**Kick-off memo: wearable two-arm master controller with sensing gloves**

Our customers run humanoid robots in rooms that people should stay out of. Steering two arms and two hands with joysticks is too slow. They need a controller that the operator wears: it measures both arms and all ten digits, and the robot copies them. We plan 20 a year, one with each operator station.

What it has to do:
- Measure the robot's own joints: seven angles an arm, resolved to 0.1°, and six motions a hand (four finger curls, thumb curl, thumb swing). A fresh set every 20 ms.
- Follow the wearer: shoulder 160° forward, 60° back, 110° out and 25° in; upper arm roll ±75°; elbow 0 to 120°; forearm roll ±80°; wrist ±35° sideways and ±60° in bending.
- The operator works by camera. Force feedback isn't asked for.
- One size for all, set without tools: 70 mm in shoulder width, 50 mm in upper arm, 15 mm in forearm, 25 mm in back length. Palms up to 205 mm round. Fingertips stay bare for a touch screen.
- Under 5 kg, for sessions of an hour. It may stand 70 mm off the back, so that a chair can be used.
- At any end of travel, withstand 40 N in the middle of the palm, 50 mm beyond the wrist. Withstand a 150 N pull on the console's cable.
- The console gives 24 V, 3 W at most, and an RS-485 pair, through one cable with an M12 A-coded four-pole female plug. It has the hold-to-run pedal and the emergency stop.
- Indoors and dry, but hands sweat.
- A damaged outside cable is changed on site with hand tools.

We have a general workshop with welding, sheet metal and machining. Our suppliers cast, forge, mould, print, extrude, bend tube, sew, cut rubber and foam, coat, and build electronics.

The designer's answer:

## What a caught hand does to the joints

The worst case is 40 N at the palm with the arm at its longest setting. The upper arm is 365 + 30 mm, the forearm 227 + 20 mm, and the palm's middle lies 77 mm further: 27 mm from the wrist's sideways axis to its bending axis, and 50 mm from there.

- Shoulder: 40 N × 719 mm = 28.8 Nm.
- Elbow, and upper arm roll with the elbow bent: 40 N × 324 mm = 13 Nm.
- Wrist: 40 N × 77 mm = 3.1 Nm.

## No motors, no cuffs

| Choice | Taken | Alternative | Why it loses |
|---|---|---|---|
| Reading the arm | Passive linkage, an encoder on each axis | Inertial sensors on a sleeve | A drift of only 0.1° a minute is 6° in an hour |
| Carrying the linkage | The wearer | Motors | 1 kg of arm at 0.35 m asks 3.4 Nm; at 180°/s that is 11 W for one axis, against 3 W in all |
| Hold on the wearer | Torso and hand only | Cuffs on the arm too | Cuffs force the linkage's axes onto the wearer's own, which differ in everyone |
| First shoulder axis | Flexion, its bearings lengthwise in the back's cross beam | Abduction, its bearings across the beam | 36 mm of depth, less bearings and sensor, leaves 18 mm between centres: 1,040 N × 18 mm = 19 Nm, under 28.8 |
| Finger | One measured segment, closed through the wearer's knuckle | A pivot over every finger joint | Has to match each finger's length, and covers the fingertip |

Seven axes give the hand its six freedoms and one to spare, so the linkage follows wherever the shoulder moves. The price is that its elbow may hang a little beside the wearer's.

## Seven axes, three sizes of bearing

Flexion, both rolls and the elbow share one cartridge, longer in flexion and in the upper arm roll: two 6801 bearings on a 12 mm axle, with a magnet in the axle's head and a 14-bit encoder 1 mm away. Abduction is a fork with a 6901 bearing on each side of a blade. The wrist has 688 bearings on 8 mm axles. A wave washer takes out the play in all but the abduction hinge, and the outer rings are bonded in that state.

No axis has a drive, so the bearings must carry what the wearer applies:

| Axis | Tilt from 40 N, longest setting | Static rating |
|---|---|---|
| Flexion, arm out sideways | 40 × (719 + 91) mm = 32 Nm | 1,040 N × 47 mm = 49 Nm |
| Abduction | 28.8 Nm | 1,460 N × 20 mm = 29.2 Nm |
| Upper arm roll, arm straight | 15.7 Nm | 1,040 N × 20 mm = 20.8 Nm |
| Elbow | 13 Nm | 1,040 N × 15 mm = 15.6 Nm |
| Forearm roll | 8.3 Nm | 15.6 Nm |
| Wrist, both | 3.1 Nm | 650 N × 7.5 mm = 4.9 Nm |

The flexion axle sees 32 Nm / 168 mm³ = 190 MPa beside its M4 thread. 7075 yields near 500.

Flexion and the upper arm roll stop on a dog with a pin opposite, and elbow and wrist on two opposed pins, so these stop as a couple. That asks both to touch together: how far the tolerances of slots and pins upset the sharing is still to be worked out. The elbow's slots are in nylon: 13 Nm / 29 mm = 450 N a pin, on 3 × 4.5 mm, gives 33 MPa. The forearm roll has one dog only, which pushes sideways on the bearings: 3.1 Nm / 12.75 mm = 243 N, or 280 N on the front one. With 573 N from the tilt that makes 853 N, under 1,040.

The upper arm roll needs both its pin and its longer cartridge. With the elbow bent, a single dog would take 13 Nm / 12.75 mm = 1,020 N and put about 1,170 N on the front bearing, rated 1,040. Dog and pin take 13 Nm / 22.15 mm = 587 N each, in opposite directions. With the arm straight, the lower of two bearings 15 mm apart would see 1,059 N; at 20 mm it sees 15.7 Nm / 20 mm + 20 N = 805 N. The longer case stands 10 mm out of the printed housing, and the upper rod is 10 mm shorter for it.

Greased O-rings seal the forearm roll and both wrist axes against sweat. Their drag, perhaps 0.2 and 0.1 Nm at rest, also keeps an empty glove from flopping.

## A glove for any hand

Each digit has a 43 mm measured segment (34 on the thumb), a link that folds under it, and a saddle taped to the first bone. The wearer's knuckle, or the thumb's root joint, closes the four-bar, so one Hall sensor reads the curl on any length of finger. The sensor lies edge-on to a ring magnet, so its signal runs through zero at mid-travel and stays unambiguous over the finger's 100°. The fingers' links are cranked inward by 2.5 and 6.5 mm, which sets the saddles over the closer-lying fingers of a fist. The thumb hangs on a carrier whose axis passes through the wearer's root joint.

## Sizes set by thumb screws

Slides give 80 mm in shoulder width, 60 in the upper arm, 20 in the forearm and 30 in the spine. At their longest, the upper rod keeps 50 mm in its tube and the forearm rod 41. At full width, 29 mm of the shoulder slide stay in the closed part of the beam.

The upper arm roll's 13 Nm also turns the upper rod in its tube. The thumb screw alone would press on its slot with 13 Nm / 8.7 mm = 1,490 N. On 1.4 × 4 mm that is 267 MPa, close to the 276 at which 6061-T6 yields, and a round screw touches the slot's straight side on far less than 4 mm. So a 4 × 4 × 16 mm key sits in the rod beside the screw: its 12 mm of flat side bring the pressure down to 89 MPa. It is bonded in through the tube's slot, before the thumb screw, and the slot is longer by the key's reach to keep the travel.

## Twenty a year: no moulds

| Pieces | Material | Process |
|---|---|---|
| Yoke (cross beam), 40 × 35 × 2 mm box | 6061-T6 | Sawn, milled, powder coated |
| Back plate; nut plate | 5052-H32; stainless 304 | Laser cut, drilled, tapped |
| Shoulder slides, fork, blade, wrist cross, hand bracket | 6061-T6 | Milled from bar |
| Roll hubs; large axles | 7075-T6 | Turned, milled |
| Wrist axles | Stainless 303 | Turned |
| Roll cases, spacers | 6061-T6 | Turned |
| Telescope rods, spine | Stainless 304 tube | Cut, machined |
| Arm and forearm housings, covers, hand plates, finger parts | PA12 | Powder printed |
| Straps and tapes; pads | Webbing, hook-and-loop; foam, felt | Cut, sewn or glued |
| Boards | FR4 | Assembled outside |

Printing gives the handed shells without tooling, but not bearing fits. Seats are therefore bored or reamed afterwards, and the roll bearings sit in turned metal cases. The elbow axle is clamped in a metal hub, because nylon would creep under its screw. The fork is one piece, so that both its seats are bored in one pass. All axles are non-magnetic, as the magnets sit in them.

Bearings, seals, magnets, sensors, connectors, buckles and screws are bought.

## Cables that cross moving joints

Two 3.8 mm cables arch over each shoulder to a clip on the upper tube. One carries 5 V and a CAN bus to the forearm; the other reads the upper arm roll. A third joins the shoulder hinge to the forearm, and three more run from there to wrist and glove. The wrist pair hangs 222 mm free for the roll. Forearm and glove boards send 22 values in about eight frames: 8 × 130 bits at 500 kbit/s takes 2 ms.

The console's cable ends in an M12 socket in a metal block on the back plate. A slack lead goes on to the board, so a pull never reaches it.

The thumb sensor's thin wires are soldered to it, so no plug frees them at that end. Each controller therefore comes with a spare thumb, complete with base, sensor and wires, which fits either hand. A screwdriver takes off the glove's lid and the old thumb's base; the new wires are threaded through the hand plate before their contacts snap into the plug's housing. A button on the glove board then sets the zero: with the thumb lifted off the palm, its segment is turned by hand to both stops, and the board stores the two readings as the ends of its 65°.

## Bench first, then outward

Cartridges are built at the bench, those of flexion and the rolls with their encoders. Then come back plate and yoke, shoulder slides, hinge, telescope, elbow, forearm, wrist and glove. Cables go in last, through slit grommets and split cases, before the covers close. Zero angles are stored on a fixture. The flexion encoder is the awkward one to service: its slide must come out of the yoke.

## Check against the brief

| Target | Verdict |
|---|---|
| 20 a year | Met: no moulds |
| 7 angles an arm, 6 motions a hand | Met: seven encoders, six Hall sensors |
| 0.1° | Met: 360° / 16,384 = 0.02° |
| 20 ms | To be tested |
| Shoulder 160/60°, 110/25° | Met: 180/90°, 130/30°; some ends need the arm held clear of the body |
| Rolls, elbow, wrist | Met: ±90°, 135°, ±45° and ±75° |
| Adjustment | Met: 80, 60, 20 and 30 mm |
| Palm 205 mm | To be tried on; the tape should still lap 50 mm at 230 |
| Bare fingertips | Met: on a middling hand the saddles end 43 mm beyond the finger's knuckle, 24 beyond the thumb's |
| Under 5 kg | 4.2 kg estimated; to be weighed, and worn for an hour |
| 70 mm off the back | Met: 59 mm, over the spine's thumb screws |
| 40 N at the palm | Missed in the abduction hinge, worst when pushed aslant at its stop; the other bearings hold if paired stops share the load, the printed housings are to be tested |
| 150 N on the cable | Block and screws hold: pulled off the plate at the plug's end, 150 N × 61 mm / 6 mm = 1,525 N on two M4 screws, each good for about 3,900; plug to be tested |
| 24 V, 3 W, M12 | Voltage and plug met, with RS-485 on pins 2 and 4; 24 V × 0.12 A = 2.9 W is an estimate, to be measured |
| No force feedback | Met: no drives |
| Sweat | To be tested |
| Cable change on site | Met: the cables by plugs, the thumb sensor's soldered wires by the spare thumb, whose zero is set on the glove board |

The miss under load: at the abduction stop, a push aslant gives 20 Nm on the stop and 20 Nm of tilt at once, which together load one bearing with about 1,900 N, against 1,460. Away from the stop, 28.8 Nm of tilt and 3.4 Nm for 1 kg of arm also pass the hinge's 29.2. The bearings may mark if the arm is forced often. Before release the abduction hinge needs 6001 bearings, rated about 2,360 N, in a larger fork. They measure 28 mm across and 8 mm in width, against 24 and 6, so the fork, the blade with its stops, the sensor's case and the cable beside it have to be laid out anew, and the shoulder's whole travel checked with them. The model still lacks this change.

Also open: the stops have no bumpers and there is no breakaway, so they won't take a wearer's full strength. They need one or the other, unless the buyer confirms 40 N as the most they will see. At the inner abduction stop a stretched hand passes the midline by about 60 mm, so the hands can meet; the buyer must say whether the robot's control keeps its own apart. Neither answer is in yet.

design.py (build123d, millimetres) builds the pieces and their assembly, and ends with product, the parts list, where each made piece names the folder of its shop programs. Part 1 of 4:

FILE: design.py
"""Wearable two-arm master controller: seven measured axes an arm, and two sensing gloves."""

import math
from collections import defaultdict
from contextlib import contextmanager
from functools import cache
from typing import NamedTuple

from build123d import *


RIGHT, LEFT = -1, 1  # the sign of x on the wearer's sides
SIDE = {RIGHT: "right", LEFT: "left"}

# ---- Skeleton
SHOULDER_HEIGHT = 358.6
SHOULDER_X = 272
UPPER_ARM = 365
FOREARM = 227
WRIST_OFFSET, WRIST_RISE = 27, 11  # from the deviation axis to the flexion axis: along the forearm link, and out of the back of the hand
AXES = ("shoulder flexion", "shoulder abduction", "upper arm roll", "elbow", "forearm roll", "wrist deviation", "wrist flexion")
RANGES = ((-90, 180), (-30, 130), (-90, 90), (0, 135), (-90, 90), (-45, 45), (-75, 75))  # from a hanging arm, palm inward
SPAN = [high - low for low, high in RANGES]
MIDDLE = [(high + low) / 2 for low, high in RANGES]
POSE = {RIGHT: (28, -2, 17, 78, -50, 18, 26), LEFT: (22, -7, 1, 90, -33, 6, 34)}
WIDTH_TRAVEL, UPPER_TRAVEL, FORE_TRAVEL, SPINE_TRAVEL = (-32, 8), (-30, 30), (0, 20), (-5, 25)


class Cartridge(NamedTuple):
    """A measured joint. z runs from the housing's face through two bearings to the magnet and the encoder board."""

    shaft: float
    seat: float
    width: float  # of one bearing
    spread: float  # between the two
    ring: float  # over an inner ring
    land: float  # over what bears on it
    lip: float
    lip_bore: float
    gap: float  # between the two links
    pilot: float  # the seat's length behind the bearings, which centres the sensor carrier
    head: float
    head_height: float
    end: float  # of the axle
    flat: float  # from the axis
    flat_ends: tuple
    screw: float
    thread: float  # depth
    stop_pins: tuple  # their angles: a pin lies opposite another pin or the hub's dog, so that the stop puts no side load on the bearings
    stop_pin: float
    pin_length: float
    stop_radius: float
    stop_depth: float
    pod: float  # height of the sensor's case and cover
    pod_seat: float  # and of the seat of their screws

    stack = property(lambda c: c.lip + 2 * c.width + c.spread)
    top = property(lambda c: c.stack + c.pilot)
    magnet = property(lambda c: c.stack + c.head_height)
    board = property(lambda c: c.magnet + AIR_GAP + CHIP_HEIGHT)
    cable = property(lambda c: c.board + THIN_BOARD + SH_AXIS)
    cover = property(lambda c: c.top + c.pod)
    screw_seat = property(lambda c: c.top + c.pod_seat)
    stop_top = property(lambda c: c.stop_depth - STOP_ROOM)
    pin_foot = property(lambda c: c.stop_top - c.pin_length)


LARGE = Cartridge(shaft=12, seat=21, width=5, spread=10, ring=14.9, land=14, lip=1.5, lip_bore=19, gap=1, pilot=2, head=10.4, head_height=4.8, end=-8, flat=5.3, flat_ends=(-8, -3),
                  screw=4, thread=9, stop_pins=(0, 180), stop_pin=3, pin_length=12, stop_radius=13.25, stop_depth=4, pod=11, pod_seat=9)  # bearings 6801
SHOULDER = LARGE._replace(spread=42, lip=6.5, stop_pins=(180,), stop_pin=4, stop_radius=9.4)  # flexion
HINGE = LARGE._replace(seat=24, width=6, spread=14, ring=15.8, lip=3.5, lip_bore=21.5, pilot=1.5, head_height=4.3, end=3.8, flat_ends=(13.5, 19.5),
                       thread=10, stop_pins=())  # abduction: bearings 6901 in a fork, one each side of the other link
ROLL = LARGE._replace(stop_pins=())  # of the forearm
UPPER_ROLL = SHOULDER._replace(spread=15)
ROLL_RISE = UPPER_ROLL.top - ROLL.top  # so far the upper arm's roll case stands out of its printed housing
SMALL = LARGE._replace(shaft=8, seat=16, spread=2.5, ring=10.6, land=10.4, lip=1.5, lip_bore=13, gap=0.5, pilot=1.5, head_height=4.1, end=-5.2, flat=3, flat_ends=(-5.2, 0),
                       stop_pin=2.5, pin_length=8, stop_radius=10.3, stop_depth=3, pod=11.5, pod_seat=10)  # bearings 688
STOP_TORQUES = (27, 27, 12, 12, 3, 3, 3)
# At their static ratings (6801: 1040 N, 6901: 1460 N, 688: 650 N) the bearings take a tilt of 49 Nm in flexion, 29 in abduction, 20.8 in the upper arm roll, 15.6 in the forearm roll and the elbow, 4.9 in the wrist.
# The flexion stops lie beyond a wearer's reach, and an arm that is let go from level swings out before the rear one.
DOG_R, DOG_W, DOG_ARC, STOP_ROOM = 12.75, 2.5, 36, 0.5  # the stop dog on a roll hub
SEAT_PLAY, PILOT_ROOM, AXLE_FLANGE = 0.02, 0.4, 1.5  # round a bonded ring; between the rear one and the printed pilot
WAVE_ROOM, WAVE_T, WAVE_W, WAVE_PRESS = 1.2, 0.2, 1.4, 0.2  # a wave washer between the outer rings, 1 higher when free
# A greased O-ring between lip and spacer keeps sweat out of the three joints next to the hand. At rest it holds about 0.1 Nm in the wrist
# and 0.2 in the forearm roll, a third of that in motion, so an empty glove doesn't flop.
WRIST_SEAL, FOREARM_SEAL, SEAL_Z = (10, 1.5), (16, 1.5), 0.5
SEAL_LEAD, SEAL_SLOPE = 0.6, 20  # the spacers' lead-in, ISO 3601-2
SEAL_TRACK, TRACK_RELIEF, SEAL_COLLAR = 16.4, 0.2, (18.4, -0.3)  # the forearm spacer
MAGNET_D, MAGNET_H, MAGNET_POCKET = 6, 2.5, 6.05
AIR_GAP, CHIP_HEIGHT = 1, 1.2
AXLE_PLAY, SPIGOT_PLAY, SLOT_PLAY, BOND_GAP = 0.01, 0.04, 0.2, 0.05
PITCH = {2: 0.4, 3: 0.5, 4: 0.7}
CLEAR = {2.2: 2.4, 3: 3.4, 4: 4.5}
PILOT, HEAD_ROOM = 1.75, 4.6  # for tapping screws ST2.2
CASE_SCREWS, ELBOW_SCREWS, CASE_THREAD = [(12.1, -7), (-12.1, 7)], [(12.5, -7), (-12.5, 7)], 8
CARRIER_D, CARRIER_H, CARRIER_EAR, EAR_ROOM, CARRIER_SCREWS = 27, 2.5, 4.4, 6, [(8.8, -8.8), (-8.8, 8.8)]
POD_W, POD_L, POD_CORNER = 18, 24, 4
POD_WALL, POD_FLOOR, POD_THREAD, POD_SCREWS = 1.3, 2, 5, [(5.2, -8.4), (-5.2, 8.4)]
NOSE_D, HINGE_NOSE, POD_NOSE = 6.8, 20, 15
NOSE_TURN = 30  # the abduction cable leaves its sensor outward of the tube
SET_SCREW_Z, SET_SCREW_L = -5, 8
ROLL_STOP = 90  # the dog's angle from the set screw
CROSS_PIN, HUB_CROSS_PIN = 3, 4  # spring pins ISO 8752; the thicker ones are in the 12 mm spigots

# ---- Boards and cables
THIN_BOARD, THICK_BOARD = 1.0, 1.6
SH_AXIS, GH_AXIS = 1.5, 2.1  # of the side-entry sockets JST SH and GH over their board
CABLE_D, TETHER_D, CABLE_BITE = 3.8, 4.4, 0.4
GROMMET_D, GROMMET_LIP, GROMMET_WALL, GROMMET_FLANGE = 7, 8, 4, 9  # a JST SH 5 housing, 6.6 across its corners, passes the hole
ENCODER_SIZE, ENCODER_CORNER, ENCODER_HOLES = (13, 20.5), 4, [(0, -8), (0, 8)]
READER_SIZE, READER_HOLES, SH_PITCH = (34, 34), [(-13.5, 0), (13.5, 0)], 8.4
GLOVE_SIZE, GLOVE_AT, GLOVE_HOLES = (38, 40), (41, -4, -5.2), [(-15.5, 16.5), (6, -16.5)]
GLOVE_SOCKETS = [(15, 15), (15, 5), (15, -5), (15, -15), (3, 16), (-6, 16)]  # four fingers, thumb swing, thumb curl
GLOVE_BUS, GLOVE_BUS_ANGLE, GLOVE_PORT = (-14.5, -14), 195, 26  # the bus socket faces its cable's port, so far away
MAIN_SIZE, MAIN_Z, STANDOFF, STANDOFF_D = (110, 60), -80, 10, 4.2
MAIN_HOLES = [(x, y) for x in (-50, 50) for y in (-25.5, 25.5)]
MAIN_ROWS, MAIN_TOP_X, MAIN_LAMP = {"trunk": 12, "roll": 0, "tether": -13}, 25, (0, -22)

# ---- Back; z is measured from the shoulder axis
YOKE_X, YOKE_FRONT, YOKE_BACK, YOKE_H, YOKE_WALL = 186, -17.5, 22.5, 35, 2
WINDOW_X, WINDOW_TOP, WINDOW_DEPTH = 152, 14.5, 24
NOTCH_X, NOTCH_H = 146, 8
YOKE_SCREWS = [(x, z) for x in (-16, 16) for z in (-8, 6)]
LEAD_HOLES, LEAD_HOLE_D = [(-38, -3), (38, -3)], 12
NUT_PLATE = (48, 28, 4)
PLATE_T = 4
PLATE_BACK = YOKE_BACK + PLATE_T
PLATE_OUTLINE = [(42, 17), (80, -12), (148, -12), (135, -170), (40, -200)]  # one half
CASE_BOTTOM = -124
CASE_OUTLINE = [(40, 16), (132, -56), (132, CASE_BOTTOM)]  # one half
CASE_WALL, CASE_SPLIT, CASE_H = 2, STANDOFF - PLATE_T + THICK_BOARD + GH_AXIS, 25
CASE_POSTS = [(-74, -19), (74, -19), (-78, -117), (78, -117)]
CASE_SEAT, CASE_HOLE = 21, 3.6  # ISO 273 coarse for M3
ARCH_ANGLE, ARCH_PORTS = 52, {"trunk": (110, -39), "roll": (119, -46)}
TETHER_X, TETHER_AXIS, TETHER_HOLE = 105, 11, 18.5  # the tether's socket: across, over the plate, and its free hole in the case
TETHER_BLOCK, TETHER_SCREWS, TETHER_SEAT = (36, 20, 12), (-12, 12), 6
TETHER_THREAD, TETHER_PITCH, TETHER_FLANGE, TETHER_NOSE, TETHER_PLUG = 12, 1, 4, 9, 45  # M12 x 1, IEC 61076-2-101
SPINE_D, SPINE_WALL, SPINE_Y, SPINE_TOP, SPINE_L = 20, 3, 40, -132, 135
SPINE_GROOVE, SPINE_PIN = 8.8, 12  # floor from the axis; pin from the foot
CLAMP_W, CLAMP_L, CLAMP_Z, CLAMP_WALL, CLAMP_BORE = 44, 40, -177, 15, 20.2
CLAMP_THREAD, CLAMP_KNOBS, CLAMP_SCREWS = 9, (-9, 9), [(x, z) for x in (-16, 16) for z in (-13, 13)]
BELT_Z, BELT_W, BELT_T, BELT_X, BELT_FRONT, BELT_BACK = -245, 38, 1, 128, -162, 16
BELT_BARS, BELT_CORNERS = (31, 44), (42, 74)  # the buckle's bars from the middle; the belt's radii in front and behind
KEEPER_Y, KEEPER_W = -85, 20
STRAP_X, STRAP_TILT, STRAP_W, STRAP_T = 128, 9.5, 30, 1
STRAP_SLOTS, TOP_SLOTS, STRAP_SLOT = (-142, -156), (-24, -34), (34, 4)
STRAP_LAP, STRAP_HEM = 24, 30
CREST, CREST_R, CREST_FRONT, CREST_BACK = (-58, -70), 62, 55, 48  # the strap's arc over the shoulder
PAD_W, PAD_T, PAD_CORNER = 60, 4, 12
BUCKLE_AT, BUCKLE_BARS, BUCKLE_BAR = 26, (0, 14, 27), 3
HIP_PLATE, HIP_PAD, HIP_LAND = (180, 80, 5), (100, 76, 6), 3.5
BACK_PAD, BACK_PAD_CORNER, BACK_PAD_Z = (150, 125, 10), 25, -92

# ---- Arm
SLIDE_X, SLIDE_PLAY = 190, 0.3
SLIDE_L, SLIDE_CHAMFER, SLIDE_ROOM, SLIDE_SCREW, SLIDE_BORE = 75, 0.7, 27.5, 33, 15  # at full width 29 stay in the closed yoke
COLLAR_D, COLLAR_H, HUB_SEAT, HUB_PIN = 29, 10, -10.5, 12
HUB_FACE = LARGE.gap + COLLAR_H
AXLE_FLOOR, LIP_RELIEF, HUB_ROOM, LINK_ROOM = -8.5, 0.5, 7.5, 8
SPIGOT_D, SPIGOT_L, SPIGOT_PIN = 12, 20, 10
NECK_D, NECK_L = 14, 5
ROD_D, ROD_PLAY, ROD_BORE, ROD_SCREW = 16, 0.2, 8, 8
KEY_W, KEY_FLOOR, KEY_ENDS = 4, 5.2, (5.5, 17.5)  # the upper rod's key: its floor from the axis, and the centres of its round ends from the thumb screw
HINGE_D, HINGE_STEP, HINGE_NECK, HINGE_COLLAR, HINGE_EDGE, HINGE_DOME = 32, 16.5, 20, 19.5, 1, 3
FORK_GAP, FORK_FLOOR, MILLED_CORNER = 14.6, 11.5, 6.5
HINGE_WALL, HINGE_WASHER = 2, (15, 4.3, 1.2)  # the fork's closed front, and the washer behind it under the axle's screw
BLADE_W, BLADE_T, BLADE_EYE, BLADE_STEP, BLADE_CORNER = 18, 13, 21, 18.5, 2  # the hinge link's blade, which lies in the fork
SHOULDER_NECK = 24
SHOULDER_TUBE = SHOULDER_X - SHOULDER_NECK - SLIDE_X - HUB_FACE - NECK_L
TUBE_D, TUBE_END, TUBE_FLAT = 20, 222, 9.4
UPPER_ROD, FORE_ROD = 125, 62
CLIP_Z, CLIP_H, CLIP_D, CLIP_TURN, CLIP_CABLES = 92, 8, 25, 30, [(13.2, -2.8), (13.2, 2.8)]
TIE_Z = 111  # the abduction cable's tie, between the clip and the flat of the length adjustment
ROLL_CASE_D, ROLL_CASE_PLAY = 30, 0.03
ROLL_SCREW_Z, ROLL_SCREW_SEAT, ROLL_SCREWS, SUNK_HEAD = 9.5, 19, (90, 270), 6.72  # ISO 10642 M3
CONE_TOP, SHELL_WALL = 77, 2.2
CONE_BACK, CONE_ROOT, CONE_WALL = -21.5, 1, 3  # the neck's side toward the wearer, its fillet at the elbow drum, and the wall beside the hatch
CONE_ROWS = [(10, CONE_BACK, 14, -13, 13), (26, CONE_BACK, 16, -14, 14), (50, -20, 24, -16.5, 16.5), (CONE_TOP, -18, 32, -19, 19)]  # z, x from, x to, y from, y to
CONE_SOCKET = 24.5
CONE_HATCH, CONE_SCREWS = (28, 50, -9, 12.5), [(33, -4.5), (33, 8)]  # z and x
CONE_FLOOR, CONE_LEDGE, CONE_SCREW_SEAT = 36, -7, -9.3
ELBOW_D, ELBOW_SPLIT, ELBOW_LINK = 40, -5.5, 16
ELBOW_RECESS_D, ELBOW_RECESS = 22, 2  # room for the driver round the axle's screw
CONE_WEDGE, SHELL_WEDGE = 19, 24  # degrees from each link's axis to its flat inside the elbow
ELBOW = LARGE._replace(stop_radius=14.5, stop_depth=5)  # its stop slots are in nylon
ELBOW_HUB, ELBOW_HUB_SEAT, ELBOW_HUB_FLAT = 34.7, 35, 13
SHELL_END = 128
SHELL_ROWS = [(-8, -18, 18, -14, 17), (-28, -21.5, 21.5, -19.5, 26), (-55, -23, 23, -21, 30), (-92, -23, 23, -21, 32), (-SHELL_END, -21.5, 21.5, -19.5, 33)]
READER_AT = (0, 12, -69)
HATCH_Z, HATCH_Y, HATCH_SEAT = (-95, -37), 16, 19
PORT_PITCH = 9.5
SHELL_PORTS = {"wrist flexion": PORT_PITCH, "glove": 0, "wrist deviation": -PORT_PITCH}  # across the belly
PORT_AT, PORT_ANGLE = (32, -121), 38
SHELL_SOCKETS = {"trunk": ((23, 1, -34), (0.65, -0.4, 0.65)), "abduction": ((21, -11, -33), (0.65, -0.4, 0.65))}
PLUG_D, PLUG_L, SOCKET_FLANGE = 6.5, 20, 2  # M5 x 0.5, IEC 61076-2-105
SOCKET_D, SOCKET_THREAD, SOCKET_PITCH, SOCKET_L = 10, 8, 1, 6  # its lead's JST housing passes the tapped bush
BUSH_D, BUSH_SEAT, LEAD_BORE = 9.6, 9.8, 7.4
BAND_Z, BAND_W = -44, 12
SLEEVE_D, SLEEVE_FLAT, SLEEVE_END, SLEEVE_BORE = 22, 10.2, -15, 64
SLEEVE_MOUTH = SHELL_END + HUB_FACE + 1 - FOREARM
PIN_GROOVE, PIN_GROOVE_AT, PIN_GROOVE_L = 5, 6.2, 14  # in the sleeve's mouth, for the ends of the rod's cross pin
CROSS_Z, CROSS_Y, CROSS_R, CROSS_CORNER = -2, 7, 13, 9  # faces of the two wrist cartridges; radius of their bosses
TONGUE_W, LUG_T = 16, 5
TONGUE_NOSE = CROSS_R - TONGUE_W / 2
WRIST_AXIS = (-6, 26)  # x and z of the flexion axis on the glove: the forearm link stands 32 off the wearer's skin
BRACKET_Y, BRACKET_ARM, BRACKET_EDGE = (-9, 22), 11, 0.8  # the hand bracket's sides; the width of its arm to the axle
BRACKET_NOSE, BRACKET_BROW = (24, 15.5), (15, 36.5)  # x and z of its nose over the lid, and of its brow
BRACKET_BEVEL, BRACKET_PINS = 8.5, 45  # its rear bevel from the axis; the slope of that bevel and of the line of its stop pins
BRACKET_FOOT, BRACKET_ROOM, BRACKET_SCREWS = -9, 13, [(-3, -2), (16, -2)]

# ---- Glove: x toward the fingers, y toward the thumb, z out of the back of the hand
HAND_REAR, HAND_BOTTOM, HAND_TOP, HAND_WALL, HAND_FLOOR = 14.5, -11, 5.2, 2, 3
HAND_FRONT, HAND_CORNER = [(65, 52), (73, 10), (56, -50)], 6  # an arc along the knuckles
WING_X = (8.5, 28)  # the hand plate's wing, which carries the thumb's swing
HAND_WAIST, HAND_WING = [(HAND_REAR, 26, 6)], [(WING_X[0], 52, 9), (WING_X[0], 30, 6), (HAND_REAR, 24, 3)]  # x, y and radius of the corners at the thumb: of the tray, of its wing
LOBE_ROOT, LOBE_SIDES = (HAND_REAR, -10.5, 1), (10.5, -7)  # where the lobe for the cable's port begins; its corners, from the port
LID_CREST, LID_CROWN, LID_EDGE, LID_WALL = (42, 0, 13.5), 450, 4, 1.5  # the lid's highest point; radii of its crown and its edge
HUMP_AT, HUMP_R, HUMP_L = (11, -22, 8.5), 9, 36  # the hump over that port
LID_SCREWS = [(27, 30), (45, -37), (56, 39)]
LID_VENTS, VENT_D = [(41, 21), (47, 0), (41, -21)], 2
KNUCKLES = {"index": (88, 41, 7), "middle": (93, 13.5, 2), "ring": (89, -13.5, -3), "little": (78, -41, -7)}  # x, y, fan
NEIGHBOURS = {"index": "middle", "little": "ring"}  # of the outer fingers
CURL = {RIGHT: (29, 35, 31, 25), LEFT: (30, 36, 49, 50)}
CRANKS = {"Middle segment": 2.5, "Outer middle segment": 6.5}  # they set the saddles in over the fingers of a fist 86 wide, 10.5 and 33 from its middle
CURL_RANGE, BEND_RANGE, TILT_RANGE, SWING_RANGE = (-35, 65), (30, 150), (0, 160), (0, 70)  # a digit's three hinges, and the thumb's swing
OPEN_CURL, OPEN_SWING, OPEN_THUMB = -28, 25, -30  # a flat hand
GRASP = (50, 48, 5)  # the same angles round a handle, with the thumb opposed
THUMB_ROOT, THUMB_RISE = (17, 23, -38), 30  # the swing axis passes through the root joint of the wearer's thumb, and rises sideways out of the hand
SWING_OUT, THUMB_OUT, THUMB_AHEAD = 32, 49, 25  # along that axis to the swing's knuckle and to the thumb's, which lies ahead of it
CARRIER_TURN = 80  # from the thumb's direction to the spoke of the carrier's magnet
CARRIER_BELLY, THUMB_DEPTH, THUMB_TAPER = 12.5, 18, 30  # the carrier's block under its axis; the thumb segment's cheeks under its pins, and their slope to its tip
LEAD_GRIP, LEAD_SLIT = 1.6, 0.9  # on the thumb sensor's three wires, which pass the slit one by one
THUMB_POSE = {RIGHT: (29, 4), LEFT: (48, 3)}  # swing, curl
FINGER_W, CHEEK, CORE, FINGER_PLAY = 24, 9.8, 7, 0.3
KNUCKLE_R, KNUCKLE_ROOM, KNUCKLE_HUB = 9, 7.5, 6
LINK_R, LINK_FORK, LINK_ROOT, LINK_CRANK, STOP_BAR, STOP_BAR_AT = 4, 4, 4.5, 18, 3, 11
SADDLE, SADDLE_W, SADDLE_Y, SADDLE_R = (-13, 7.5), 14, -8.5, 11  # the distal segment's ends, width, and hollow for the finger
FINGER_PIN, FINGER_RUN, KNURL_GRIP = 2, 2.1, 0.08
PIN_RING, PIN_RING_SEAT = (1.8, 1), (3.7, 1.3)  # a dry O-ring hugs a hinge pin: it takes the rattle out of the reading, and drags about 5 Nmm
MAGNET_RING, MAGNET_FLAT, EYE_R, EYE_W = (6, 2.4, 2), 2.5, 4.2, 4.2
FINGER_WINDOW, FINGER_WINDOW_X = 14, 22
BASE_L, BASE_W, BASE_H, BASE_SEAT = 21, 20, 10, 3
BASE_DOG = (185, 320)  # degrees
BASE_SCREWS = [(-14, -6.5), (-14, 6.5)]
HALL_X, HALL_LEAD = -5.5, -13.5
LOOP_X, LOOP_Y, LOOP_W, LOOP_T, LOOP_OVAL = -4, -7, 10, 0.8, 4  # LOOP_Y: where it lies on the saddle's bar
LOOP_BAR, LOOP_WRAP = 8.5, 55  # radius of that bar's back, and how far the tape lies on it to each side
LOOP_BAR_W, LOOP_ROOM = 11, 0.5
PALM_X, PALM_W, PALM_Y, PALM_DROP = 65, 16, 42, -42  # between the thumb's web and the knuckles
CUFF_X, CUFF_W, CUFF_Y, CUFF_DROP = 15, 12, 32, -55  # the wrist strap, round the heel of the hand
PAD_RAILS, RAIL_X, RAIL_W, RAIL_H, HAND_PAD_T = (-19, 19), (6, 78), 8, 2.8, 3


class Digit(NamedTuple):
    """Closes a four-bar through the wearer's own knuckle, so it suits any length of finger and leaves the outer finger joints free.
    Flat hand: curl -28, bend 112 to 146. Fist (knuckle at 90): curl 44 on a small hand, 65 on a large one."""

    pieces: tuple
    first: float  # between the pins of the measured segment
    link: float
    curl: tuple
    loop: float  # across its inside, as drawn; it still laps 20 on a finger of 23 or a thumb of 26
    knuckle: tuple  # of a middling hand, from the glove's; for the thumb it is the root joint
    saddle: tuple  # its pin from that joint, along and over the bone


FINGER = Digit(("Proximal segment", "Middle segment", "Finger loop"), first=43, link=30, curl=CURL_RANGE, loop=17, knuckle=(-3, -27), saddle=(35, 18))
OUTER_FINGER = FINGER._replace(pieces=("Proximal segment", "Outer middle segment", "Finger loop"))
# The thumb's saddle lies 16 beyond its knuckle, which is 45 from the root. The swing reads how far the thumb is lifted off the palm, the curl how far it crosses it.
THUMB = Digit(("Thumb segment", "Thumb link", "Thumb loop"), first=34, link=26, curl=(-35, 30), loop=20, knuckle=(-THUMB_AHEAD, -THUMB_OUT), saddle=(61, 19))


# ---- Features, used inside a BuildPart

CUT = Mode.SUBTRACT


def slab(sketch, start, end, plane=Plane.XY, mode=Mode.ADD):
    """Extrudes a sketch from one height over the plane to another."""
    extrude(plane.offset(start) * sketch, amount=end - start, dir=plane.z_dir, mode=mode)


def boss(d, start, end, at=((0, 0),), plane=Plane.XY, mode=Mode.ADD):
    slab(discs(d, at), start, end, plane, mode)


def bore(d, start, end, at=((0, 0),), plane=Plane.XY):
    boss(d, start, end, at, plane, CUT)


def tapped(size, depth, at=((0, 0),), plane=Plane.XY):
    """A blind thread under the plane, drilled two pitches deeper."""
    bore(size, -depth, 0, at, plane)
    bore(size - PITCH[size], -depth - 2 * PITCH[size], 0, at, plane)


def turned(profile, plane=Plane.XY, mode=Mode.ADD):
    """Revolves (diameter, height) corners about the plane's normal."""
    section = plane.location * (Plane.XZ * outline([(d / 2, z) for d, z in profile]))
    revolve(section, Axis(plane.origin, plane.z_dir), mode=mode)


def lead_in(d, height, way, plane=Plane.XY, size=0.3):
    """Chamfers the mouth of a bore that opens upward (1) or downward (-1)."""
    turned([(0, height), (d + 2 * size, height), (d, height - way * size), (0, height - way * size)], plane, CUT)


# ---- Sketches

def discs(d, at=((0, 0),)):
    with BuildSketch() as sketch:
        with Locations(*at):
            Circle(d / 2)
    return sketch.sketch


def outline(corners, radius=0):
    with BuildSketch() as sketch:
        area = sum(a[0] * b[1] - a[1] * b[0] for a, b in zip(corners, [*corners[1:], corners[0]]))
        Polygon(*(corners if area > 0 else corners[::-1]), align=None)
        if radius:
            fillet(sketch.vertices(), radius)
    return sketch.sketch


def round_off(sketch, radius, *corners):
    """Fillets the corners of an open BuildSketch that lie nearest to the given points."""
    for corner in corners:
        fillet(sketch.vertices().sort_by_distance(corner)[0], radius)


def box(x0, x1, y0, y1, radius=0):
    return outline([(x0, y0), (x1, y0), (x1, y1), (x0, y1)], radius)


def centred(w, h, radius=0, at=(0, 0)):
    return box(at[0] - w / 2, at[0] + w / 2, at[1] - h / 2, at[1] + h / 2, radius)


def inset(sketch, by):
    with BuildSketch() as smaller:
        add(sketch)
        if by:
            offset(amount=-by)
    return smaller.sketch


def slot(a, b, width):
    with BuildSketch() as sketch:
        SlotCenterPoint(((a[0] + b[0]) / 2, (a[1] + b[1]) / 2), b, width)
    return sketch.sketch


def stop_sweep(radius, span):
    """Half the angle between the end centres of a stop slot whose pin travels through span."""
    return span / 2 - math.degrees(SLOT_PLAY / 2 / radius)


def arc_slot(radius, middle, half, width):
    with BuildSketch() as sketch:
        with BuildLine(mode=Mode.PRIVATE):
            arc = CenterArc((0, 0), radius, middle - half, 2 * half)
        SlotArc(arc, width)
    return sketch.sketch


def stop_slot(radius, middle, span, pin):
    return arc_slot(radius, middle, stop_sweep(radius, span), pin + SLOT_PLAY)


def dog_plan():
    return arc_slot(DOG_R, ROLL_STOP, DOG_ARC / 2, DOG_W)


def dog_slot(span):
    slab(stop_slot(DOG_R, ROLL_STOP, span + DOG_ARC, DOG_W), 0, ROLL.stop_depth, mode=CUT)


def stop_slots(c, middle, span, plane=Plane.XY):
    for angle in c.stop_pins:
        slab(stop_slot(c.stop_radius, middle + angle, span, c.stop_pin), 0, c.stop_depth, plane, CUT)


def stop_pins(c, angle):
    return [polar(c.stop_radius, angle + turn) for turn in c.stop_pins]


def sector(inner, outer, start, end):
    with BuildSketch() as sketch:
        Circle(outer)
        Circle(inner, mode=CUT)
        add(outline([(0, 0), *(polar(2 * outer, start + k * (end - start) / 3) for k in range(4))]), mode=Mode.INTERSECT)
    return sketch.sketch


def polar(radius, angle, centre=(0, 0)):
    return (centre[0] + radius * math.cos(math.radians(angle)), centre[1] + radius * math.sin(math.radians(angle)))


def swung(spots, angle):
    return [polar(y, angle + 90, polar(x, angle)) for x, y in spots]


def both_halves(half):
    return [*half, *[(-x, y) for x, y in reversed(half)]]


def radial(angle, z):
    """A plane through the z axis at height z, its normal pointing outward at that angle."""
    return Plane((0, 0, z), x_dir=(0, 0, 1), z_dir=(*polar(1, angle), 0))


def mirrored(shape, plane):
    with BuildPart() as part:
        mirror(shape, plane)
    return part.part


# ---- Parts of every measured joint

def axle_profile(c):
    shank, end = c.shaft - AXLE_PLAY, c.end
    flange = [(c.land, c.stack + AXLE_FLANGE), (c.head, c.stack + AXLE_FLANGE)] if c.land > c.head else []
    return [(shank - 0.6, end), (shank, end + 0.3), (shank, c.stack), (c.land, c.stack), *flange, (c.head, c.magnet)]


def axle(c):
    with BuildPart() as part:
        turned([(0, c.end), *axle_profile(c), (0, c.magnet)])
        bore(MAGNET_POCKET, c.magnet - MAGNET_H, c.magnet)
        tapped(c.screw, c.thread, plane=Plane((0, 0, c.end), z_dir=(0, 0, -1)))
        slab(box(c.flat, c.shaft, -c.shaft, c.shaft), *c.flat_ends, mode=CUT)
    return part.part


def make_axle():
    return axle(LARGE)


def make_shoulder_axle():
    return axle(SHOULDER)


def make_upper_axle():
    return axle(UPPER_ROLL)


def make_hinge_axle():
    return axle(HINGE)


def make_wrist_axle():
    return axle(SMALL)


def ring(outside, inside, start, end):
    with BuildPart() as part:
        boss(outside, start, end)
        bore(inside, start, end)
    return part.part


def spacer_sizes(c):
    return c.land, c.shaft + 0.1, -c.gap, c.lip


def make_spacer_ring():
    return ring(*spacer_sizes(LARGE))


def make_shoulder_spacer():
    return ring(*spacer_sizes(SHOULDER))


def seal_lead_in(d, end):
    return [(d - 2 * SEAL_LEAD * math.tan(math.radians(SEAL_SLOPE)), end), (d, end - SEAL_LEAD)]


def forearm_spacer_profile():
    """A land that bears on the inner ring alone, the seal's track, and a collar that keeps the seal inside the lip."""
    step, (collar, face) = ROLL.lip - TRACK_RELIEF, SEAL_COLLAR
    return [(ROLL.land, ROLL.lip), *seal_lead_in(SEAL_TRACK, step), (SEAL_TRACK, face), (collar, face)]


def sealed_spacer(c, nose):
    _, inside, start, end = spacer_sizes(c)
    with BuildPart() as part:
        turned([(inside, end), *nose, (nose[-1][0], start), (inside, start)])
    return part.part


def make_forearm_spacer():
    return sealed_spacer(ROLL, forearm_spacer_profile())


def make_wrist_spacer():
    return sealed_spacer(SMALL, seal_lead_in(SMALL.land, SMALL.lip))


def inner_spacer_sizes(c):
    return *spacer_sizes(c)[:2], 0, c.spread


def outer_spacer_sizes(c):
    return c.seat - 0.1, c.lip_bore, 0, c.spread - WAVE_ROOM


def make_inner_spacer():
    return ring(*inner_spacer_sizes(LARGE))


def make_outer_spacer():
    return ring(*outer_spacer_sizes(LARGE))


def make_shoulder_inner_spacer():
    return ring(*inner_spacer_sizes(SHOULDER))


def make_upper_inner_spacer():
    return ring(*inner_spacer_sizes(UPPER_ROLL))


def make_shoulder_outer_spacer():
    return ring(*outer_spacer_sizes(SHOULDER))


def make_upper_outer_spacer():
    return ring(*outer_spacer_sizes(UPPER_ROLL))


def make_wrist_inner_spacer():
    return ring(*inner_spacer_sizes(SMALL))


def make_wrist_outer_spacer():
    return ring(*outer_spacer_sizes(SMALL))


def bearing_seat(c, plane=Plane.XY, start=0):
    d = c.seat + SEAT_PLAY
    turned([(0, start), (c.lip_bore, start), (c.lip_bore, c.lip), (d, c.lip), (d, c.top - 0.3), (d + 0.6, c.top), (0, c.top)], plane, CUT)


def sensor_floor(c):
    """The pilot, which stays clear of the bearing, the board's two posts and the room for the axle's head."""
    foot = c.stack + PILOT_ROOM
    turned([(0, foot), (c.seat - 0.6, foot), (c.seat - 0.2, foot + 0.3), (c.seat - 0.2, c.top), (0, c.top)])
    boss(5, c.top, c.board, ENCODER_HOLES)
    bore(c.head + 0.8, foot, c.board)
    bore(c.land + 1.4, foot, c.stack + AXLE_FLANGE + 0.5)
    bore(PILOT, foot, c.board, ENCODER_HOLES)


def carrier_ears(width, way=1):
    return slot(*[(x, way * y) for x, y in CARRIER_SCREWS], width)


def make_sensor_carrier():
    with BuildPart() as part:
        boss(CARRIER_D, LARGE.top, LARGE.top + CARRIER_H)
        slab(carrier_ears(CARRIER_EAR), LARGE.top, LARGE.top + CARRIER_H)
        sensor_floor(LARGE)
        bore(CLEAR[2.2], LARGE.top, LARGE.board, CARRIER_SCREWS)
    return part.part


def cable_nose(c, start, end):
    boss(NOSE_D, start, end, [(0, c.cable)], Plane.YZ)


def cable_grip(d, start, end, rib, plane):
    """A cable's way through a split wall, with a rib that bites into its jacket."""
    turned([(0, start), (d, start), (d, rib - 1), (d - CABLE_BITE, rib - 0.4), (d - CABLE_BITE, rib + 0.4), (d, rib + 1), (d, end - 0.5), (d + 1, end), (0, end)], plane, CUT)


def nose_grip(c, nose):
    cable_grip(CABLE_D, 0, nose, nose - 3, Plane((0, 0, c.cable), x_dir=(0, 0, 1), z_dir=(1, 0, 0)))


def grommet_hole(depth, plane):
    bore(GROMMET_D, -GROMMET_WALL, 0, plane=plane)
    bore(GROMMET_LIP + 0.5, -depth, -GROMMET_WALL, plane=plane)


def split_at(height, keep):
    split(bisect_by=Plane.XY.offset(height), keep=keep)


def elbow_well(start):
    """The elbow encoder's leads go down here into the forearm"""
    return box(start, 18, -3, 3, 2.5)


def round_pod(c, d, edge, screws, nose, keep):
    """Case (below the cable's axis) or cover of a large hinge's encoder. The two clamp the cable between them."""
    with BuildPart() as part:
        boss(d, c.top, c.cover)
        fillet(part.edges().sort_by(Axis.Z)[-1], edge)
        if nose:
            cable_nose(c, 0, nose)
        bore(CARRIER_D - 1.5, c.top + CARRIER_H, c.cover - 1.5)
        boss(5.6, c.top, c.cover - 1.5, screws)
        sensor_floor(c)
        bore(CLEAR[2.2], c.top, c.cover, screws)
        bore(HEAD_ROOM - 0.2, c.screw_seat, c.cover, screws)
        if nose:
            nose_grip(c, nose)
            for x, y in screws:
                slab(slot((x, y), (2 * x, 2 * y), HEAD_ROOM - 0.2), c.screw_seat, c.cover, mode=CUT)
        else:
            slab(elbow_well(c.seat / 2), c.top, c.cover - 1.5, mode=CUT)
        split_at(c.cable, keep)
    return part.part


def make_shoulder_sensor_case():
    return round_pod(HINGE, HINGE_D, HINGE_DOME, CASE_SCREWS, HINGE_NOSE, Keep.BOTTOM)


def make_shoulder_sensor_cover():
    return round_pod(HINGE, HINGE_D, HINGE_DOME, CASE_SCREWS, HINGE_NOSE, Keep.TOP)


def make_elbow_sensor_case():
    return round_pod(ELBOW, ELBOW_D, 4, ELBOW_SCREWS, 0, Keep.BOTTOM)


def make_elbow_sensor_cover():
    return round_pod(ELBOW, ELBOW_D, 4, ELBOW_SCREWS, 0, Keep.TOP)


def wrist_pod(keep):
    c, plan = SMALL, centred(POD_W, POD_L, POD_CORNER)
    with BuildPart() as part:
        slab(plan, c.top, c.cover)
        chamfer(part.edges().group_by(Axis.Z)[-1], 0.6)
        cable_nose(c, 0, POD_NOSE)
        slab(inset(plan, POD_WALL), c.top + POD_FLOOR, c.cover - POD_WALL, mode=CUT)
        sensor_floor(c)
        bore(CLEAR[2.2], c.top, c.top + POD_FLOOR, POD_SCREWS)
        nose_grip(c, POD_NOSE)
        split_at(c.cable, keep)
        if keep == Keep.TOP:
            boss(6.2, c.cable, c.cover - POD_WALL, ENCODER_HOLES)
            boss(4.2, c.board + THIN_BOARD, c.cable, ENCODER_HOLES)
            bore(HEAD_ROOM - 0.2, c.screw_seat, c.cover, ENCODER_HOLES)
            bore(CLEAR[2.2], c.board, c.cover, ENCODER_HOLES)
    return part.part


def make_wrist_sensor_case():
    return wrist_pod(Keep.BOTTOM)


def make_wrist_sensor_cover():
    return wrist_pod(Keep.TOP)


def board(size, corner, holes, screw, thickness=THIN_BOARD):
    with BuildPart() as part:
        slab(centred(*size, corner), 0, thickness)
        bore(CLEAR[screw], 0, thickness, holes)
    return part.part


def make_encoder_board():
    return board(ENCODER_SIZE, ENCODER_CORNER, ENCODER_HOLES, 2.2)


def make_reader_board():
    return board(READER_SIZE, 1, READER_HOLES, 2.2)


def make_right_glove_board():
    return board(GLOVE_SIZE, 2, GLOVE_HOLES, 2.2)


def make_left_glove_board():
    return mirrored(make_right_glove_board(), Plane.XZ)


def make_main_board():
    return board(MAIN_SIZE, 3, MAIN_HOLES, 3, THICK_BOARD)


# ---- Back. Plate, case and pads are drawn as seen from behind, with z pointing away from the wearer.

def yoke_slot(side):
    return [(side * (SLIDE_X - SLIDE_SCREW + t + play), 0) for t, play in zip(WIDTH_TRAVEL, (SLOT_PLAY / 2, -SLOT_PLAY / 2))]


def yoke_notch(side):
    return [(side * x, WINDOW_TOP - NOTCH_H / 2) for x in (NOTCH_X + NOTCH_H / 2, WINDOW_X + NOTCH_H)]


def make_yoke():
    rear = Plane.XZ.offset(-YOKE_BACK)
    with BuildPart() as part:
        slab(box(YOKE_FRONT, YOKE_BACK, -YOKE_H / 2, YOKE_H / 2, YOKE_WALL), -YOKE_X, YOKE_X, Plane.YZ)
        slab(box(YOKE_FRONT + YOKE_WALL, YOKE_BACK - YOKE_WALL, YOKE_WALL - YOKE_H / 2, YOKE_H / 2 - YOKE_WALL), -YOKE_X, YOKE_X, Plane.YZ, CUT)
        for side in SIDE:
            window = box(side * WINDOW_X, side * (YOKE_X + 20), -YOKE_H, WINDOW_TOP)
            slab(window, -YOKE_FRONT - WINDOW_DEPTH, -YOKE_FRONT, Plane.XZ, CUT)
            slab(slot(*yoke_notch(side), NOTCH_H), -YOKE_FRONT - YOKE_WALL, -YOKE_FRONT, Plane.XZ, CUT)
            slab(slot(*yoke_slot(side), 4 + SLOT_PLAY), 0, YOKE_WALL, rear, CUT)
        bore(CLEAR[4], 0, YOKE_WALL, YOKE_SCREWS, rear)
        bore(LEAD_HOLE_D, 0, YOKE_WALL, LEAD_HOLES, rear)
    return part.part


def nut_plate_plan():
    return centred(*NUT_PLATE[:2], 3, (0, -1))


def make_nut_plate():
    with BuildPart() as part:
        slab(nut_plate_plan(), 0, NUT_PLATE[2])
        bore(4, 0, NUT_PLATE[2], YOKE_SCREWS)
    return part.part


def main_holes():
    return [(x, MAIN_Z + z) for x, z in MAIN_HOLES]


def clamp_holes():
    return [(x, CLAMP_Z + z) for x, z in CLAMP_SCREWS]


def plate_plan():
    return outline(both_halves(PLATE_OUTLINE), 12)


def plate_openings():
    return [Pos(side * STRAP_X, 0) * Rot(Z=-side * STRAP_TILT) * centred(*STRAP_SLOT, 1.5, (0, z)) for side in SIDE for z in STRAP_SLOTS + TOP_SLOTS]


def make_back_plate():
    with BuildPart() as part:
        slab(plate_plan(), 0, PLATE_T)
        for opening in plate_openings():
            slab(opening, 0, PLATE_T, mode=CUT)
        bore(CLEAR[4], 0, PLATE_T, YOKE_SCREWS + clamp_holes())
        bore(LEAD_HOLE_D, 0, PLATE_T, LEAD_HOLES)
        bore(STANDOFF_D, 0, PLATE_T, main_holes())  # for self-clinching standoffs M3
        bore(3, 0, PLATE_T, CASE_POSTS)
        bore(4, 0, PLATE_T, tether_holes())
    return part.part


def case_ports():
    """Where the arms' cables leave the back case."""
    return [Plane((side * x, z, CASE_SPLIT), x_dir=(0, 0, 1), z_dir=(*polar(1, 90 - side * (90 - ARCH_ANGLE)), 0)) for side in SIDE for x, z in ARCH_PORTS.values()]


TETHER_MOUTH = Plane((TETHER_X, CASE_BOTTOM + CASE_WALL + 0.5, TETHER_AXIS), x_dir=(1, 0, 0), z_dir=(0, -1, 0))


def tether_holes():
    return [(TETHER_X + x, TETHER_MOUTH.origin.Y + TETHER_BLOCK[2] / 2) for x in TETHER_SCREWS]


def make_tether_block():  # carries the tether's socket, and leads a pull on it into the back plate
    wide, high, deep = TETHER_BLOCK
    screws = [(-deep / 2, x) for x in TETHER_SCREWS]
    with BuildPart() as part:
        slab(box(-wide / 2, wide / 2, -TETHER_AXIS, high - TETHER_AXIS), -deep, 0)
        bore(TETHER_THREAD, -deep, 0)
        bore(CLEAR[4], -TETHER_AXIS, high, screws, Plane.ZX)
        bore(LINK_ROOM, TETHER_SEAT - TETHER_AXIS, high, screws, Plane.ZX)
    return part.part


def back_case(keep):
    plan = outline(both_halves(CASE_OUTLINE), 10)
    with BuildPart() as part:
        slab(plan, 0, CASE_H)
        fillet(part.edges().group_by(Axis.Z)[-1], 5)
        offset(amount=-CASE_WALL, openings=part.faces().sort_by(Axis.Z)[0])
        boss(11, 0, CASE_H - CASE_WALL + 0.5, CASE_POSTS)
        for plane in case_ports():
            slab(box(-CASE_SPLIT, 6, -5, 5), -9, -1, plane)
        for plane in case_ports():
            cable_grip(CABLE_D, -9, 0.5, -4.5, plane)
        bore(TETHER_HOLE, 0, 2 * CASE_WALL, plane=TETHER_MOUTH)
        bore(CASE_HOLE, 0, CASE_H, CASE_POSTS)
        bore(6.2, CASE_SEAT, CASE_H, CASE_POSTS)
        split_at(CASE_SPLIT, keep)
        if keep == Keep.TOP:
            bore(7, CASE_SPLIT, CASE_SPLIT + 2, CASE_POSTS)
            bore(3, CASE_SPLIT, CASE_H, [(MAIN_LAMP[0], MAIN_Z + MAIN_LAMP[1])])  # the status lamp's window
        else:
            boss(6, CASE_SPLIT, CASE_SPLIT + 1.5, CASE_POSTS)
            bore(CASE_HOLE, 0, CASE_H, CASE_POSTS)
    return part.part


def make_case_frame():
    return back_case(Keep.BOTTOM)


def make_case_lid():
    return back_case(Keep.TOP)


def clamp_section():
    foot, half = PLATE_BACK - SPINE_Y, CLAMP_W / 2
    return outline([(-half, foot), (half, foot), (half, 1), (8, CLAMP_WALL), (-8, CLAMP_WALL), (-half, 1)], 2)


def make_spine_clamp():
    with BuildPart() as part:
        slab(clamp_section(), -CLAMP_L / 2, CLAMP_L / 2)
        bore(CLAMP_BORE, -CLAMP_L / 2, CLAMP_L / 2)
        lead_in(CLAMP_BORE, -CLAMP_L / 2, -1)
        bore(4, 0, CLAMP_WALL, [(z, 0) for z in CLAMP_KNOBS], Plane.ZX)
        tapped(4, CLAMP_THREAD, CLAMP_SCREWS, Plane.XZ.offset(SPINE_Y - PLATE_BACK))
    return part.part


def spine_groove():
    middle = CLAMP_Z - SPINE_TOP + SPINE_L
    return [(middle + knob + t, 0) for knob, t in zip(CLAMP_KNOBS, (SPINE_TRAVEL[0] + SLOT_PLAY / 2, SPINE_TRAVEL[1] - SLOT_PLAY / 2))]


def make_spine():
    with BuildPart() as part:
        boss(SPINE_D, 0, SPINE_L)
        bore(SPINE_D - 2 * SPINE_WALL, 0, SPINE_L)
        slab(slot(*spine_groove(), 4 + SLOT_PLAY), SPINE_GROOVE, SPINE_D, Plane.ZX, CUT)
        bore(CROSS_PIN, -SPINE_D, SPINE_D, plane=radial(0, SPINE_PIN))
    return part.part


def hip_pad_plan():
    return centred(*HIP_PAD[:2], 12)


def make_hip_plate():
    axis, foot = SPINE_Y - BELT_BACK - BELT_T / 2, SPINE_TOP - SPINE_L - BELT_Z
    with BuildPart() as part:
        slab(centred(*HIP_PLATE[:2], 20), 0, HIP_PLATE[2])
        boss(30, foot - 4, foot + 36, [(axis, 0)], Plane.ZX)
        slab(outline([(2, -22), (2, 22), (axis, 12), (axis, -12)]), foot - 4, foot + 36, Plane.ZX)
        slab(hip_pad_plan(), -HIP_LAND, 0)  # the pad's land, which bridges the belt twice
        slab(centred(HIP_PLATE[0], BELT_W + 1), -BELT_T - 0.7, 0, mode=CUT)
        slab(centred(HIP_PAD[0] - 28, BELT_W + 1), -HIP_LAND, 0, mode=CUT)
        bore(SPINE_D + 0.2, foot, foot + 36, [(axis, 0)], Plane.ZX)
        lead_in(SPINE_D + 0.2, foot + 36, 1, Plane((0, 0, axis), z_dir=(0, 1, 0)), 0.8)
        bore(CROSS_PIN + 0.3, -20, 20, [(foot + SPINE_PIN, axis)], Plane.YZ)
    return part.part


def make_hip_pad():
    with BuildPart() as part:
        slab(hip_pad_plan(), 0, HIP_PAD[2])
    return part.part


def make_back_pad():
    with BuildPart() as part:
        slab(centred(*BACK_PAD[:2], BACK_PAD_CORNER), 0, BACK_PAD[2])
    return part.part


# ---- Webbing. A path lists the corners (x, y, radius) of the middle of its thickness.

def bends_of(path):
    """For each corner: where its arc starts and ends, its radius, the heading before it, and the turn (to the left is positive)."""
    bends = []
    for before, corner, after in zip(path, path[1:], path[2:]):
        heading = math.degrees(math.atan2(corner[1] - before[1], corner[0] - before[0]))
        turn = (math.degrees(math.atan2(after[1] - corner[1], after[0] - corner[0])) - heading + 180) % 360 - 180
        reach = corner[2] * math.tan(math.radians(abs(turn) / 2))
        bends.append((polar(-reach, heading, corner), polar(reach, heading + turn, corner), corner[2], heading, turn))
    return bends


def strip_section(path, thickness):
    bends = bends_of(path)
    with BuildSketch() as sketch:
        with BuildLine():
            tips = []
            for off in (thickness / 2, -thickness / 2):
                first = here = polar(off, bends[0][3] + 90, path[0])
                for start, end, radius, heading, turn in bends:
                    a, b = polar(off, heading + 90, start), polar(off, heading + turn + 90, end)
                    Line(here, a)
                    TangentArc(a, b, tangent=polar(1, heading))
                    here = b
                last = polar(off, heading + turn + 90, path[-1])
                Line(here, last)
                tips.append((first, last))
            for a, b in zip(*tips):
                Line(a, b)
        make_face()
    return sketch.sketch


def strip(path, thickness, width, corner=0):
    with BuildPart() as part:
        slab(strip_section(path, thickness), -width / 2, width / 2)
        if corner:
            fillet([e for e in part.edges() if min(math.dist(tuple(e.center())[:2], tip) for tip in (path[0], path[-1])) < 0.01], corner)
    return part.part


FOLD = 1.5 * STRAP_T  # radius of webbing round a bar
WRAP = BUCKLE_BAR / 2 + STRAP_T / 2 + 0.05
LAYER = STRAP_T + 0.05  # from one layer of webbing to the next


def on_buckle(down, out):
    """A point of the strap's plane, measured down the chest from the buckle's top bar and outward."""
    return polar(BUCKLE_AT + down, 180 + CREST_FRONT, polar(CREST_R - WRAP + out, 90 + CREST_FRONT, CREST))


def crest_corner(radius, front=CREST_FRONT, back=CREST_BACK):
    half = (front + back) / 2
    return (*polar(radius / math.cos(math.radians(half)), 90 + front - half, CREST), radius)

def shoulder_strap_path():
    upper, lower = STRAP_SLOTS[0] - 0.5, STRAP_SLOTS[1] + 0.5
    tail, behind, run = YOKE_BACK - STRAP_T / 2, PLATE_BACK + STRAP_T / 2 + 0.05, YOKE_BACK - 1.6 * STRAP_T
    top = crest_corner(CREST_R)
    meets = top[1] - (run - top[0]) * math.tan(math.radians(CREST_BACK))
    return [(tail, upper + 45), (tail, upper, FOLD), (behind, upper, FOLD), (behind, lower, FOLD), (run, lower, FOLD), (run, meets, 30), top,
            (*on_buckle(WRAP, WRAP), FOLD), (*on_buckle(WRAP, -WRAP), FOLD), on_buckle(-10, -WRAP)]


def top_strap_path():
    """Holds the yoke to the back: sewn onto the shoulder strap's crest, it runs under the yoke and round the bar between the plate's top slots."""
    upper, lower, radius, front, back = TOP_SLOTS[0] - 0.5, TOP_SLOTS[1] + 0.5, CREST_R + LAYER, 20, 38
    before, behind = YOKE_BACK - STRAP_T / 2 - 0.05, PLATE_BACK + STRAP_T / 2 + 0.05
    top = crest_corner(radius, front, back)
    leaves = top[0] + (top[1] - upper) / math.tan(math.radians(back))
    return [polar(3, 180 + front, polar(radius, 90 + front, CREST)), top, (leaves, upper, 10), (behind, upper, FOLD), (behind, lower, FOLD),
            (before, lower, FOLD), (before - 8, upper - LAYER, 4), (before - 8 - STRAP_LAP, upper - LAYER)]


def locked(place, first, last):
    """From the tail's side through a ladder lock: under the last bar, which pinches it on the standing part, and round the first."""
    return [(*place(last - 1, -WRAP), WRAP), (*place(first + 1, WRAP), WRAP), (*place(first - WRAP, WRAP), FOLD), (*place(first - WRAP, -WRAP - LAYER), FOLD)]


def front_strap_path():
    """Its hemmed tail hangs down to the belt. It lets out by 150: for a chest 295 deep, with the spine at its longest."""
    belt, foot = BELT_FRONT - (BELT_T + STRAP_T) / 2, BELT_Z - BELT_W / 2
    standing = [(*on_buckle(48, -WRAP - LAYER), 30), (belt, BELT_Z + 35, 60), (belt, foot)]
    hem = belt - 2 * LAYER
    tail = hem - 2 * FOLD - 0.1
    return [(hem, foot + STRAP_HEM), (hem, foot, FOLD), (tail, foot, FOLD), (tail, BELT_Z + 35, 60), (*on_buckle(48, 0.6 - WRAP), 30),
            *locked(on_buckle, *BUCKLE_BARS[1:]), *standing]


def shoulder_pad_path():
    radius = CREST_R - (STRAP_T + PAD_T) / 2
    return [polar(20, -CREST_BACK, polar(radius, 90 - CREST_BACK, CREST)), crest_corner(radius), polar(15, 180 + CREST_FRONT, polar(radius, 90 + CREST_FRONT, CREST))]


BUCKLE_Y = BELT_FRONT - WRAP - LAYER
BELT_TAIL = 1.5 * BELT_T  # from the belt to its tail
BELT_FOLD = BELT_TAIL + 2 * FOLD + 0.1  # and to the tail's folded end


def belt_path():
    """Drawn 770 round, and 1390 when let out. Both tails are pulled at the buckle, and lie outside, folded under a keeper."""
    (front, rear), turn = BELT_CORNERS, 55
    centre = (BELT_X - rear, BELT_BACK - rear)
    corner = lambda out: (BELT_X + out, centre[1] + (rear + out) * math.tan(math.radians(turn / 2)), rear + out)
    bight = lambda out: (*polar(6, 90 + turn, polar(rear + out, turn, centre)), FOLD)
    over = BELT_FRONT - 2 * LAYER + 0.05  # the front strap
    half = [(BELT_X + BELT_FOLD, KEEPER_Y - KEEPER_W), corner(BELT_FOLD), bight(BELT_FOLD), bight(BELT_TAIL), corner(BELT_TAIL), (BELT_X + BELT_TAIL, BELT_FRONT + 26, 30),
            (110, over, 8), (66, over, 10), (56, BELT_FRONT - LAYER, 10), *locked(lambda x, out: (x, BUCKLE_Y - out), *BELT_BARS),
            (BELT_X, BELT_FRONT, front), (BELT_X, BELT_BACK, rear)]
    return [*half, *[(-x, *rest) for x, *rest in reversed(half)]]


def palm_strap_path():
    """Back-to-back hook-and-loop tape, 290 long. It is drawn round a palm of 205, and still laps 50 on one of 230."""
    return hand_strap_path(PALM_Y, PALM_DROP, -26)


def wrist_strap_path():
    """The same tape. It is drawn round a wrist of 190, and still laps 35 on one of 215."""
    return hand_strap_path(CUFF_Y, CUFF_DROP, -16)


def hand_strap_path(half, drop, start):
    top, lap = HAND_BOTTOM - STRAP_T / 2, drop - LAYER
    return [(start, drop), (half, drop, 15), (half, top, 8), (-half, top, 8), (-half, lap, 15), (half + LAYER, lap, 15 + LAYER), (half + LAYER, drop + 17)]


def loop_path(digit):
    """An open length of thin hook-and-loop tape: it is pushed through the saddle, lies round its bar, and laps half a turn under the digit."""
    bar, r = LOOP_BAR + LOOP_T / 2, (digit.loop + LOOP_T) / 2
    layer, bend, foot = LOOP_T + 0.05, r - 0.5, bar - 2 * r - LOOP_OVAL
    peak, slope, lap = bar / math.cos(math.radians(LOOP_WRAP)), math.tan(math.radians(LOOP_WRAP)), r + layer
    return [(-r, foot + r + 1), (-r, foot, bend), (r, foot, bend), (r, peak - slope * r, bend), (0, peak, bar), (-lap, peak - slope * lap, bend),
            (-lap, foot - layer, bend + layer), (lap, foot - layer, bend + layer), (lap, foot + r + LOOP_OVAL)]


def make_top_strap():
    return strip(top_strap_path(), STRAP_T, STRAP_W)


def make_shoulder_strap():
    return strip(shoulder_strap_path(), STRAP_T, STRAP_W)


def make_front_strap():
    return strip(front_strap_path(), STRAP_T, STRAP_W)


def make_shoulder_pad():
    return strip(shoulder_pad_path(), PAD_T, PAD_W, PAD_CORNER)


def make_waist_belt():
    return strip(belt_path(), BELT_T, BELT_W)


def make_palm_strap():
    return strip(palm_strap_path(), STRAP_T, PALM_W)


def make_wrist_strap():
    return strip(wrist_strap_path(), STRAP_T, CUFF_W)


def make_finger_loop():
    return strip(loop_path(FINGER), LOOP_T, LOOP_W)


def make_thumb_loop():
    return strip(loop_path(THUMB), LOOP_T, LOOP_W)


# ---- Shoulder and upper arm

def slide_section():
    inside = YOKE_WALL + SLIDE_PLAY
    return box(YOKE_FRONT + inside, YOKE_BACK - YOKE_WALL, inside - YOKE_H / 2, YOKE_H / 2 - inside, 3)


def make_shoulder_slide():
    """The hub's dog runs in an outer slot and the pin opposite it in an inner one, so that they stop as a couple after three quarters of a turn."""
    c = SHOULDER
    with BuildPart() as part:
        slab(slide_section(), 0, SLIDE_L)
        chamfer(part.edges().group_by(Axis.Z)[-1], SLIDE_CHAMFER)
        bore(SLIDE_ROOM, c.top, SLIDE_L)
        slab(carrier_ears(EAR_ROOM), c.top, SLIDE_L, mode=CUT)
        bore(SLIDE_BORE, 0, c.lip)
        bearing_seat(c, start=c.lip - LIP_RELIEF)
        tapped(2, POD_THREAD, CARRIER_SCREWS, Plane.XY.offset(c.top))
        dog_slot(SPAN[0])
        stop_slots(c, ROLL_STOP, SPAN[0])
        bore(4, 0, YOKE_BACK, plane=radial(0, SLIDE_SCREW))
    return part.part


def hub_profile():
    spigot, end = SPIGOT_D - SPIGOT_PLAY, -HUB_FACE - SPIGOT_L
    return [(spigot - 1, end), (spigot, end + 0.5), (spigot, -HUB_FACE), (COLLAR_D - 3, -HUB_FACE), (COLLAR_D, 1.5 - HUB_FACE),
            (COLLAR_D, -LARGE.gap - 0.5), (COLLAR_D - 1, -LARGE.gap)]


def axle_socket(c, flat_side, pins, play=BOND_GAP):
    """The reamed seat of a large axle in a metal link, with its end screw's hole, the set screw's thread and the stop pins' holes."""
    bore(LARGE.shaft, AXLE_FLOOR, -LARGE.gap)
    lead_in(LARGE.shaft, -LARGE.gap, 1)
    bore(CLEAR[4], HUB_SEAT, AXLE_FLOOR)
    bore(3, 0, ELBOW_D / 2, plane=radial(flat_side, SET_SCREW_Z))
    bore(c.stop_pin + play, c.pin_foot, 0, pins)


def make_roll_hub():
    end = -HUB_FACE - SPIGOT_L
    with BuildPart() as part:
        turned([(0, end), *hub_profile(), (0, -LARGE.gap)])
        slab(dog_plan(), -LARGE.gap, ROLL.stop_top)
        axle_socket(SHOULDER, 0, stop_pins(SHOULDER, ROLL_STOP), SEAT_PLAY)  # the forearm's hubs go without the pin
        bore(HUB_ROOM, end, HUB_SEAT)
        bore(HUB_CROSS_PIN, -SPIGOT_D, SPIGOT_D, plane=radial(90, -HUB_FACE - HUB_PIN))
    return part.part


def neck_sizes():
    return NECK_D, SPIGOT_D, 0, NECK_L


def make_neck_ring():
    return ring(*neck_sizes())


def hub_pin_angles(axis):
    """The cross holes of a tube, which set the hub of either arm at the middle of that axis' range."""
    return sorted({(90 if AXES[axis] == "shoulder flexion" else 0) + side * MIDDLE[axis] for side in SIDE})


def make_shoulder_tube():
    with BuildPart() as part:
        boss(ROD_D, 0, SHOULDER_TUBE)
        bore(SPIGOT_D, 0, SHOULDER_TUBE)
        for angle in hub_pin_angles(0):
            bore(HUB_CROSS_PIN, -ROD_D, ROD_D, plane=radial(angle, HUB_PIN - NECK_L))
        bore(HUB_CROSS_PIN, -ROD_D, ROD_D, plane=radial(90, SHOULDER_TUBE - SPIGOT_PIN))
    return part.part


HINGE_MIDDLE = HINGE.lip + HINGE.width + HINGE.spread / 2
FORK_FLANK = 90 + RANGES[1][0]  # from the upper arm to the blade's neck at the inner stop
BLADE_HEEL = 360 - 2 * FORK_FLANK - SPAN[1]  # from that neck to the heel that is the outer stop
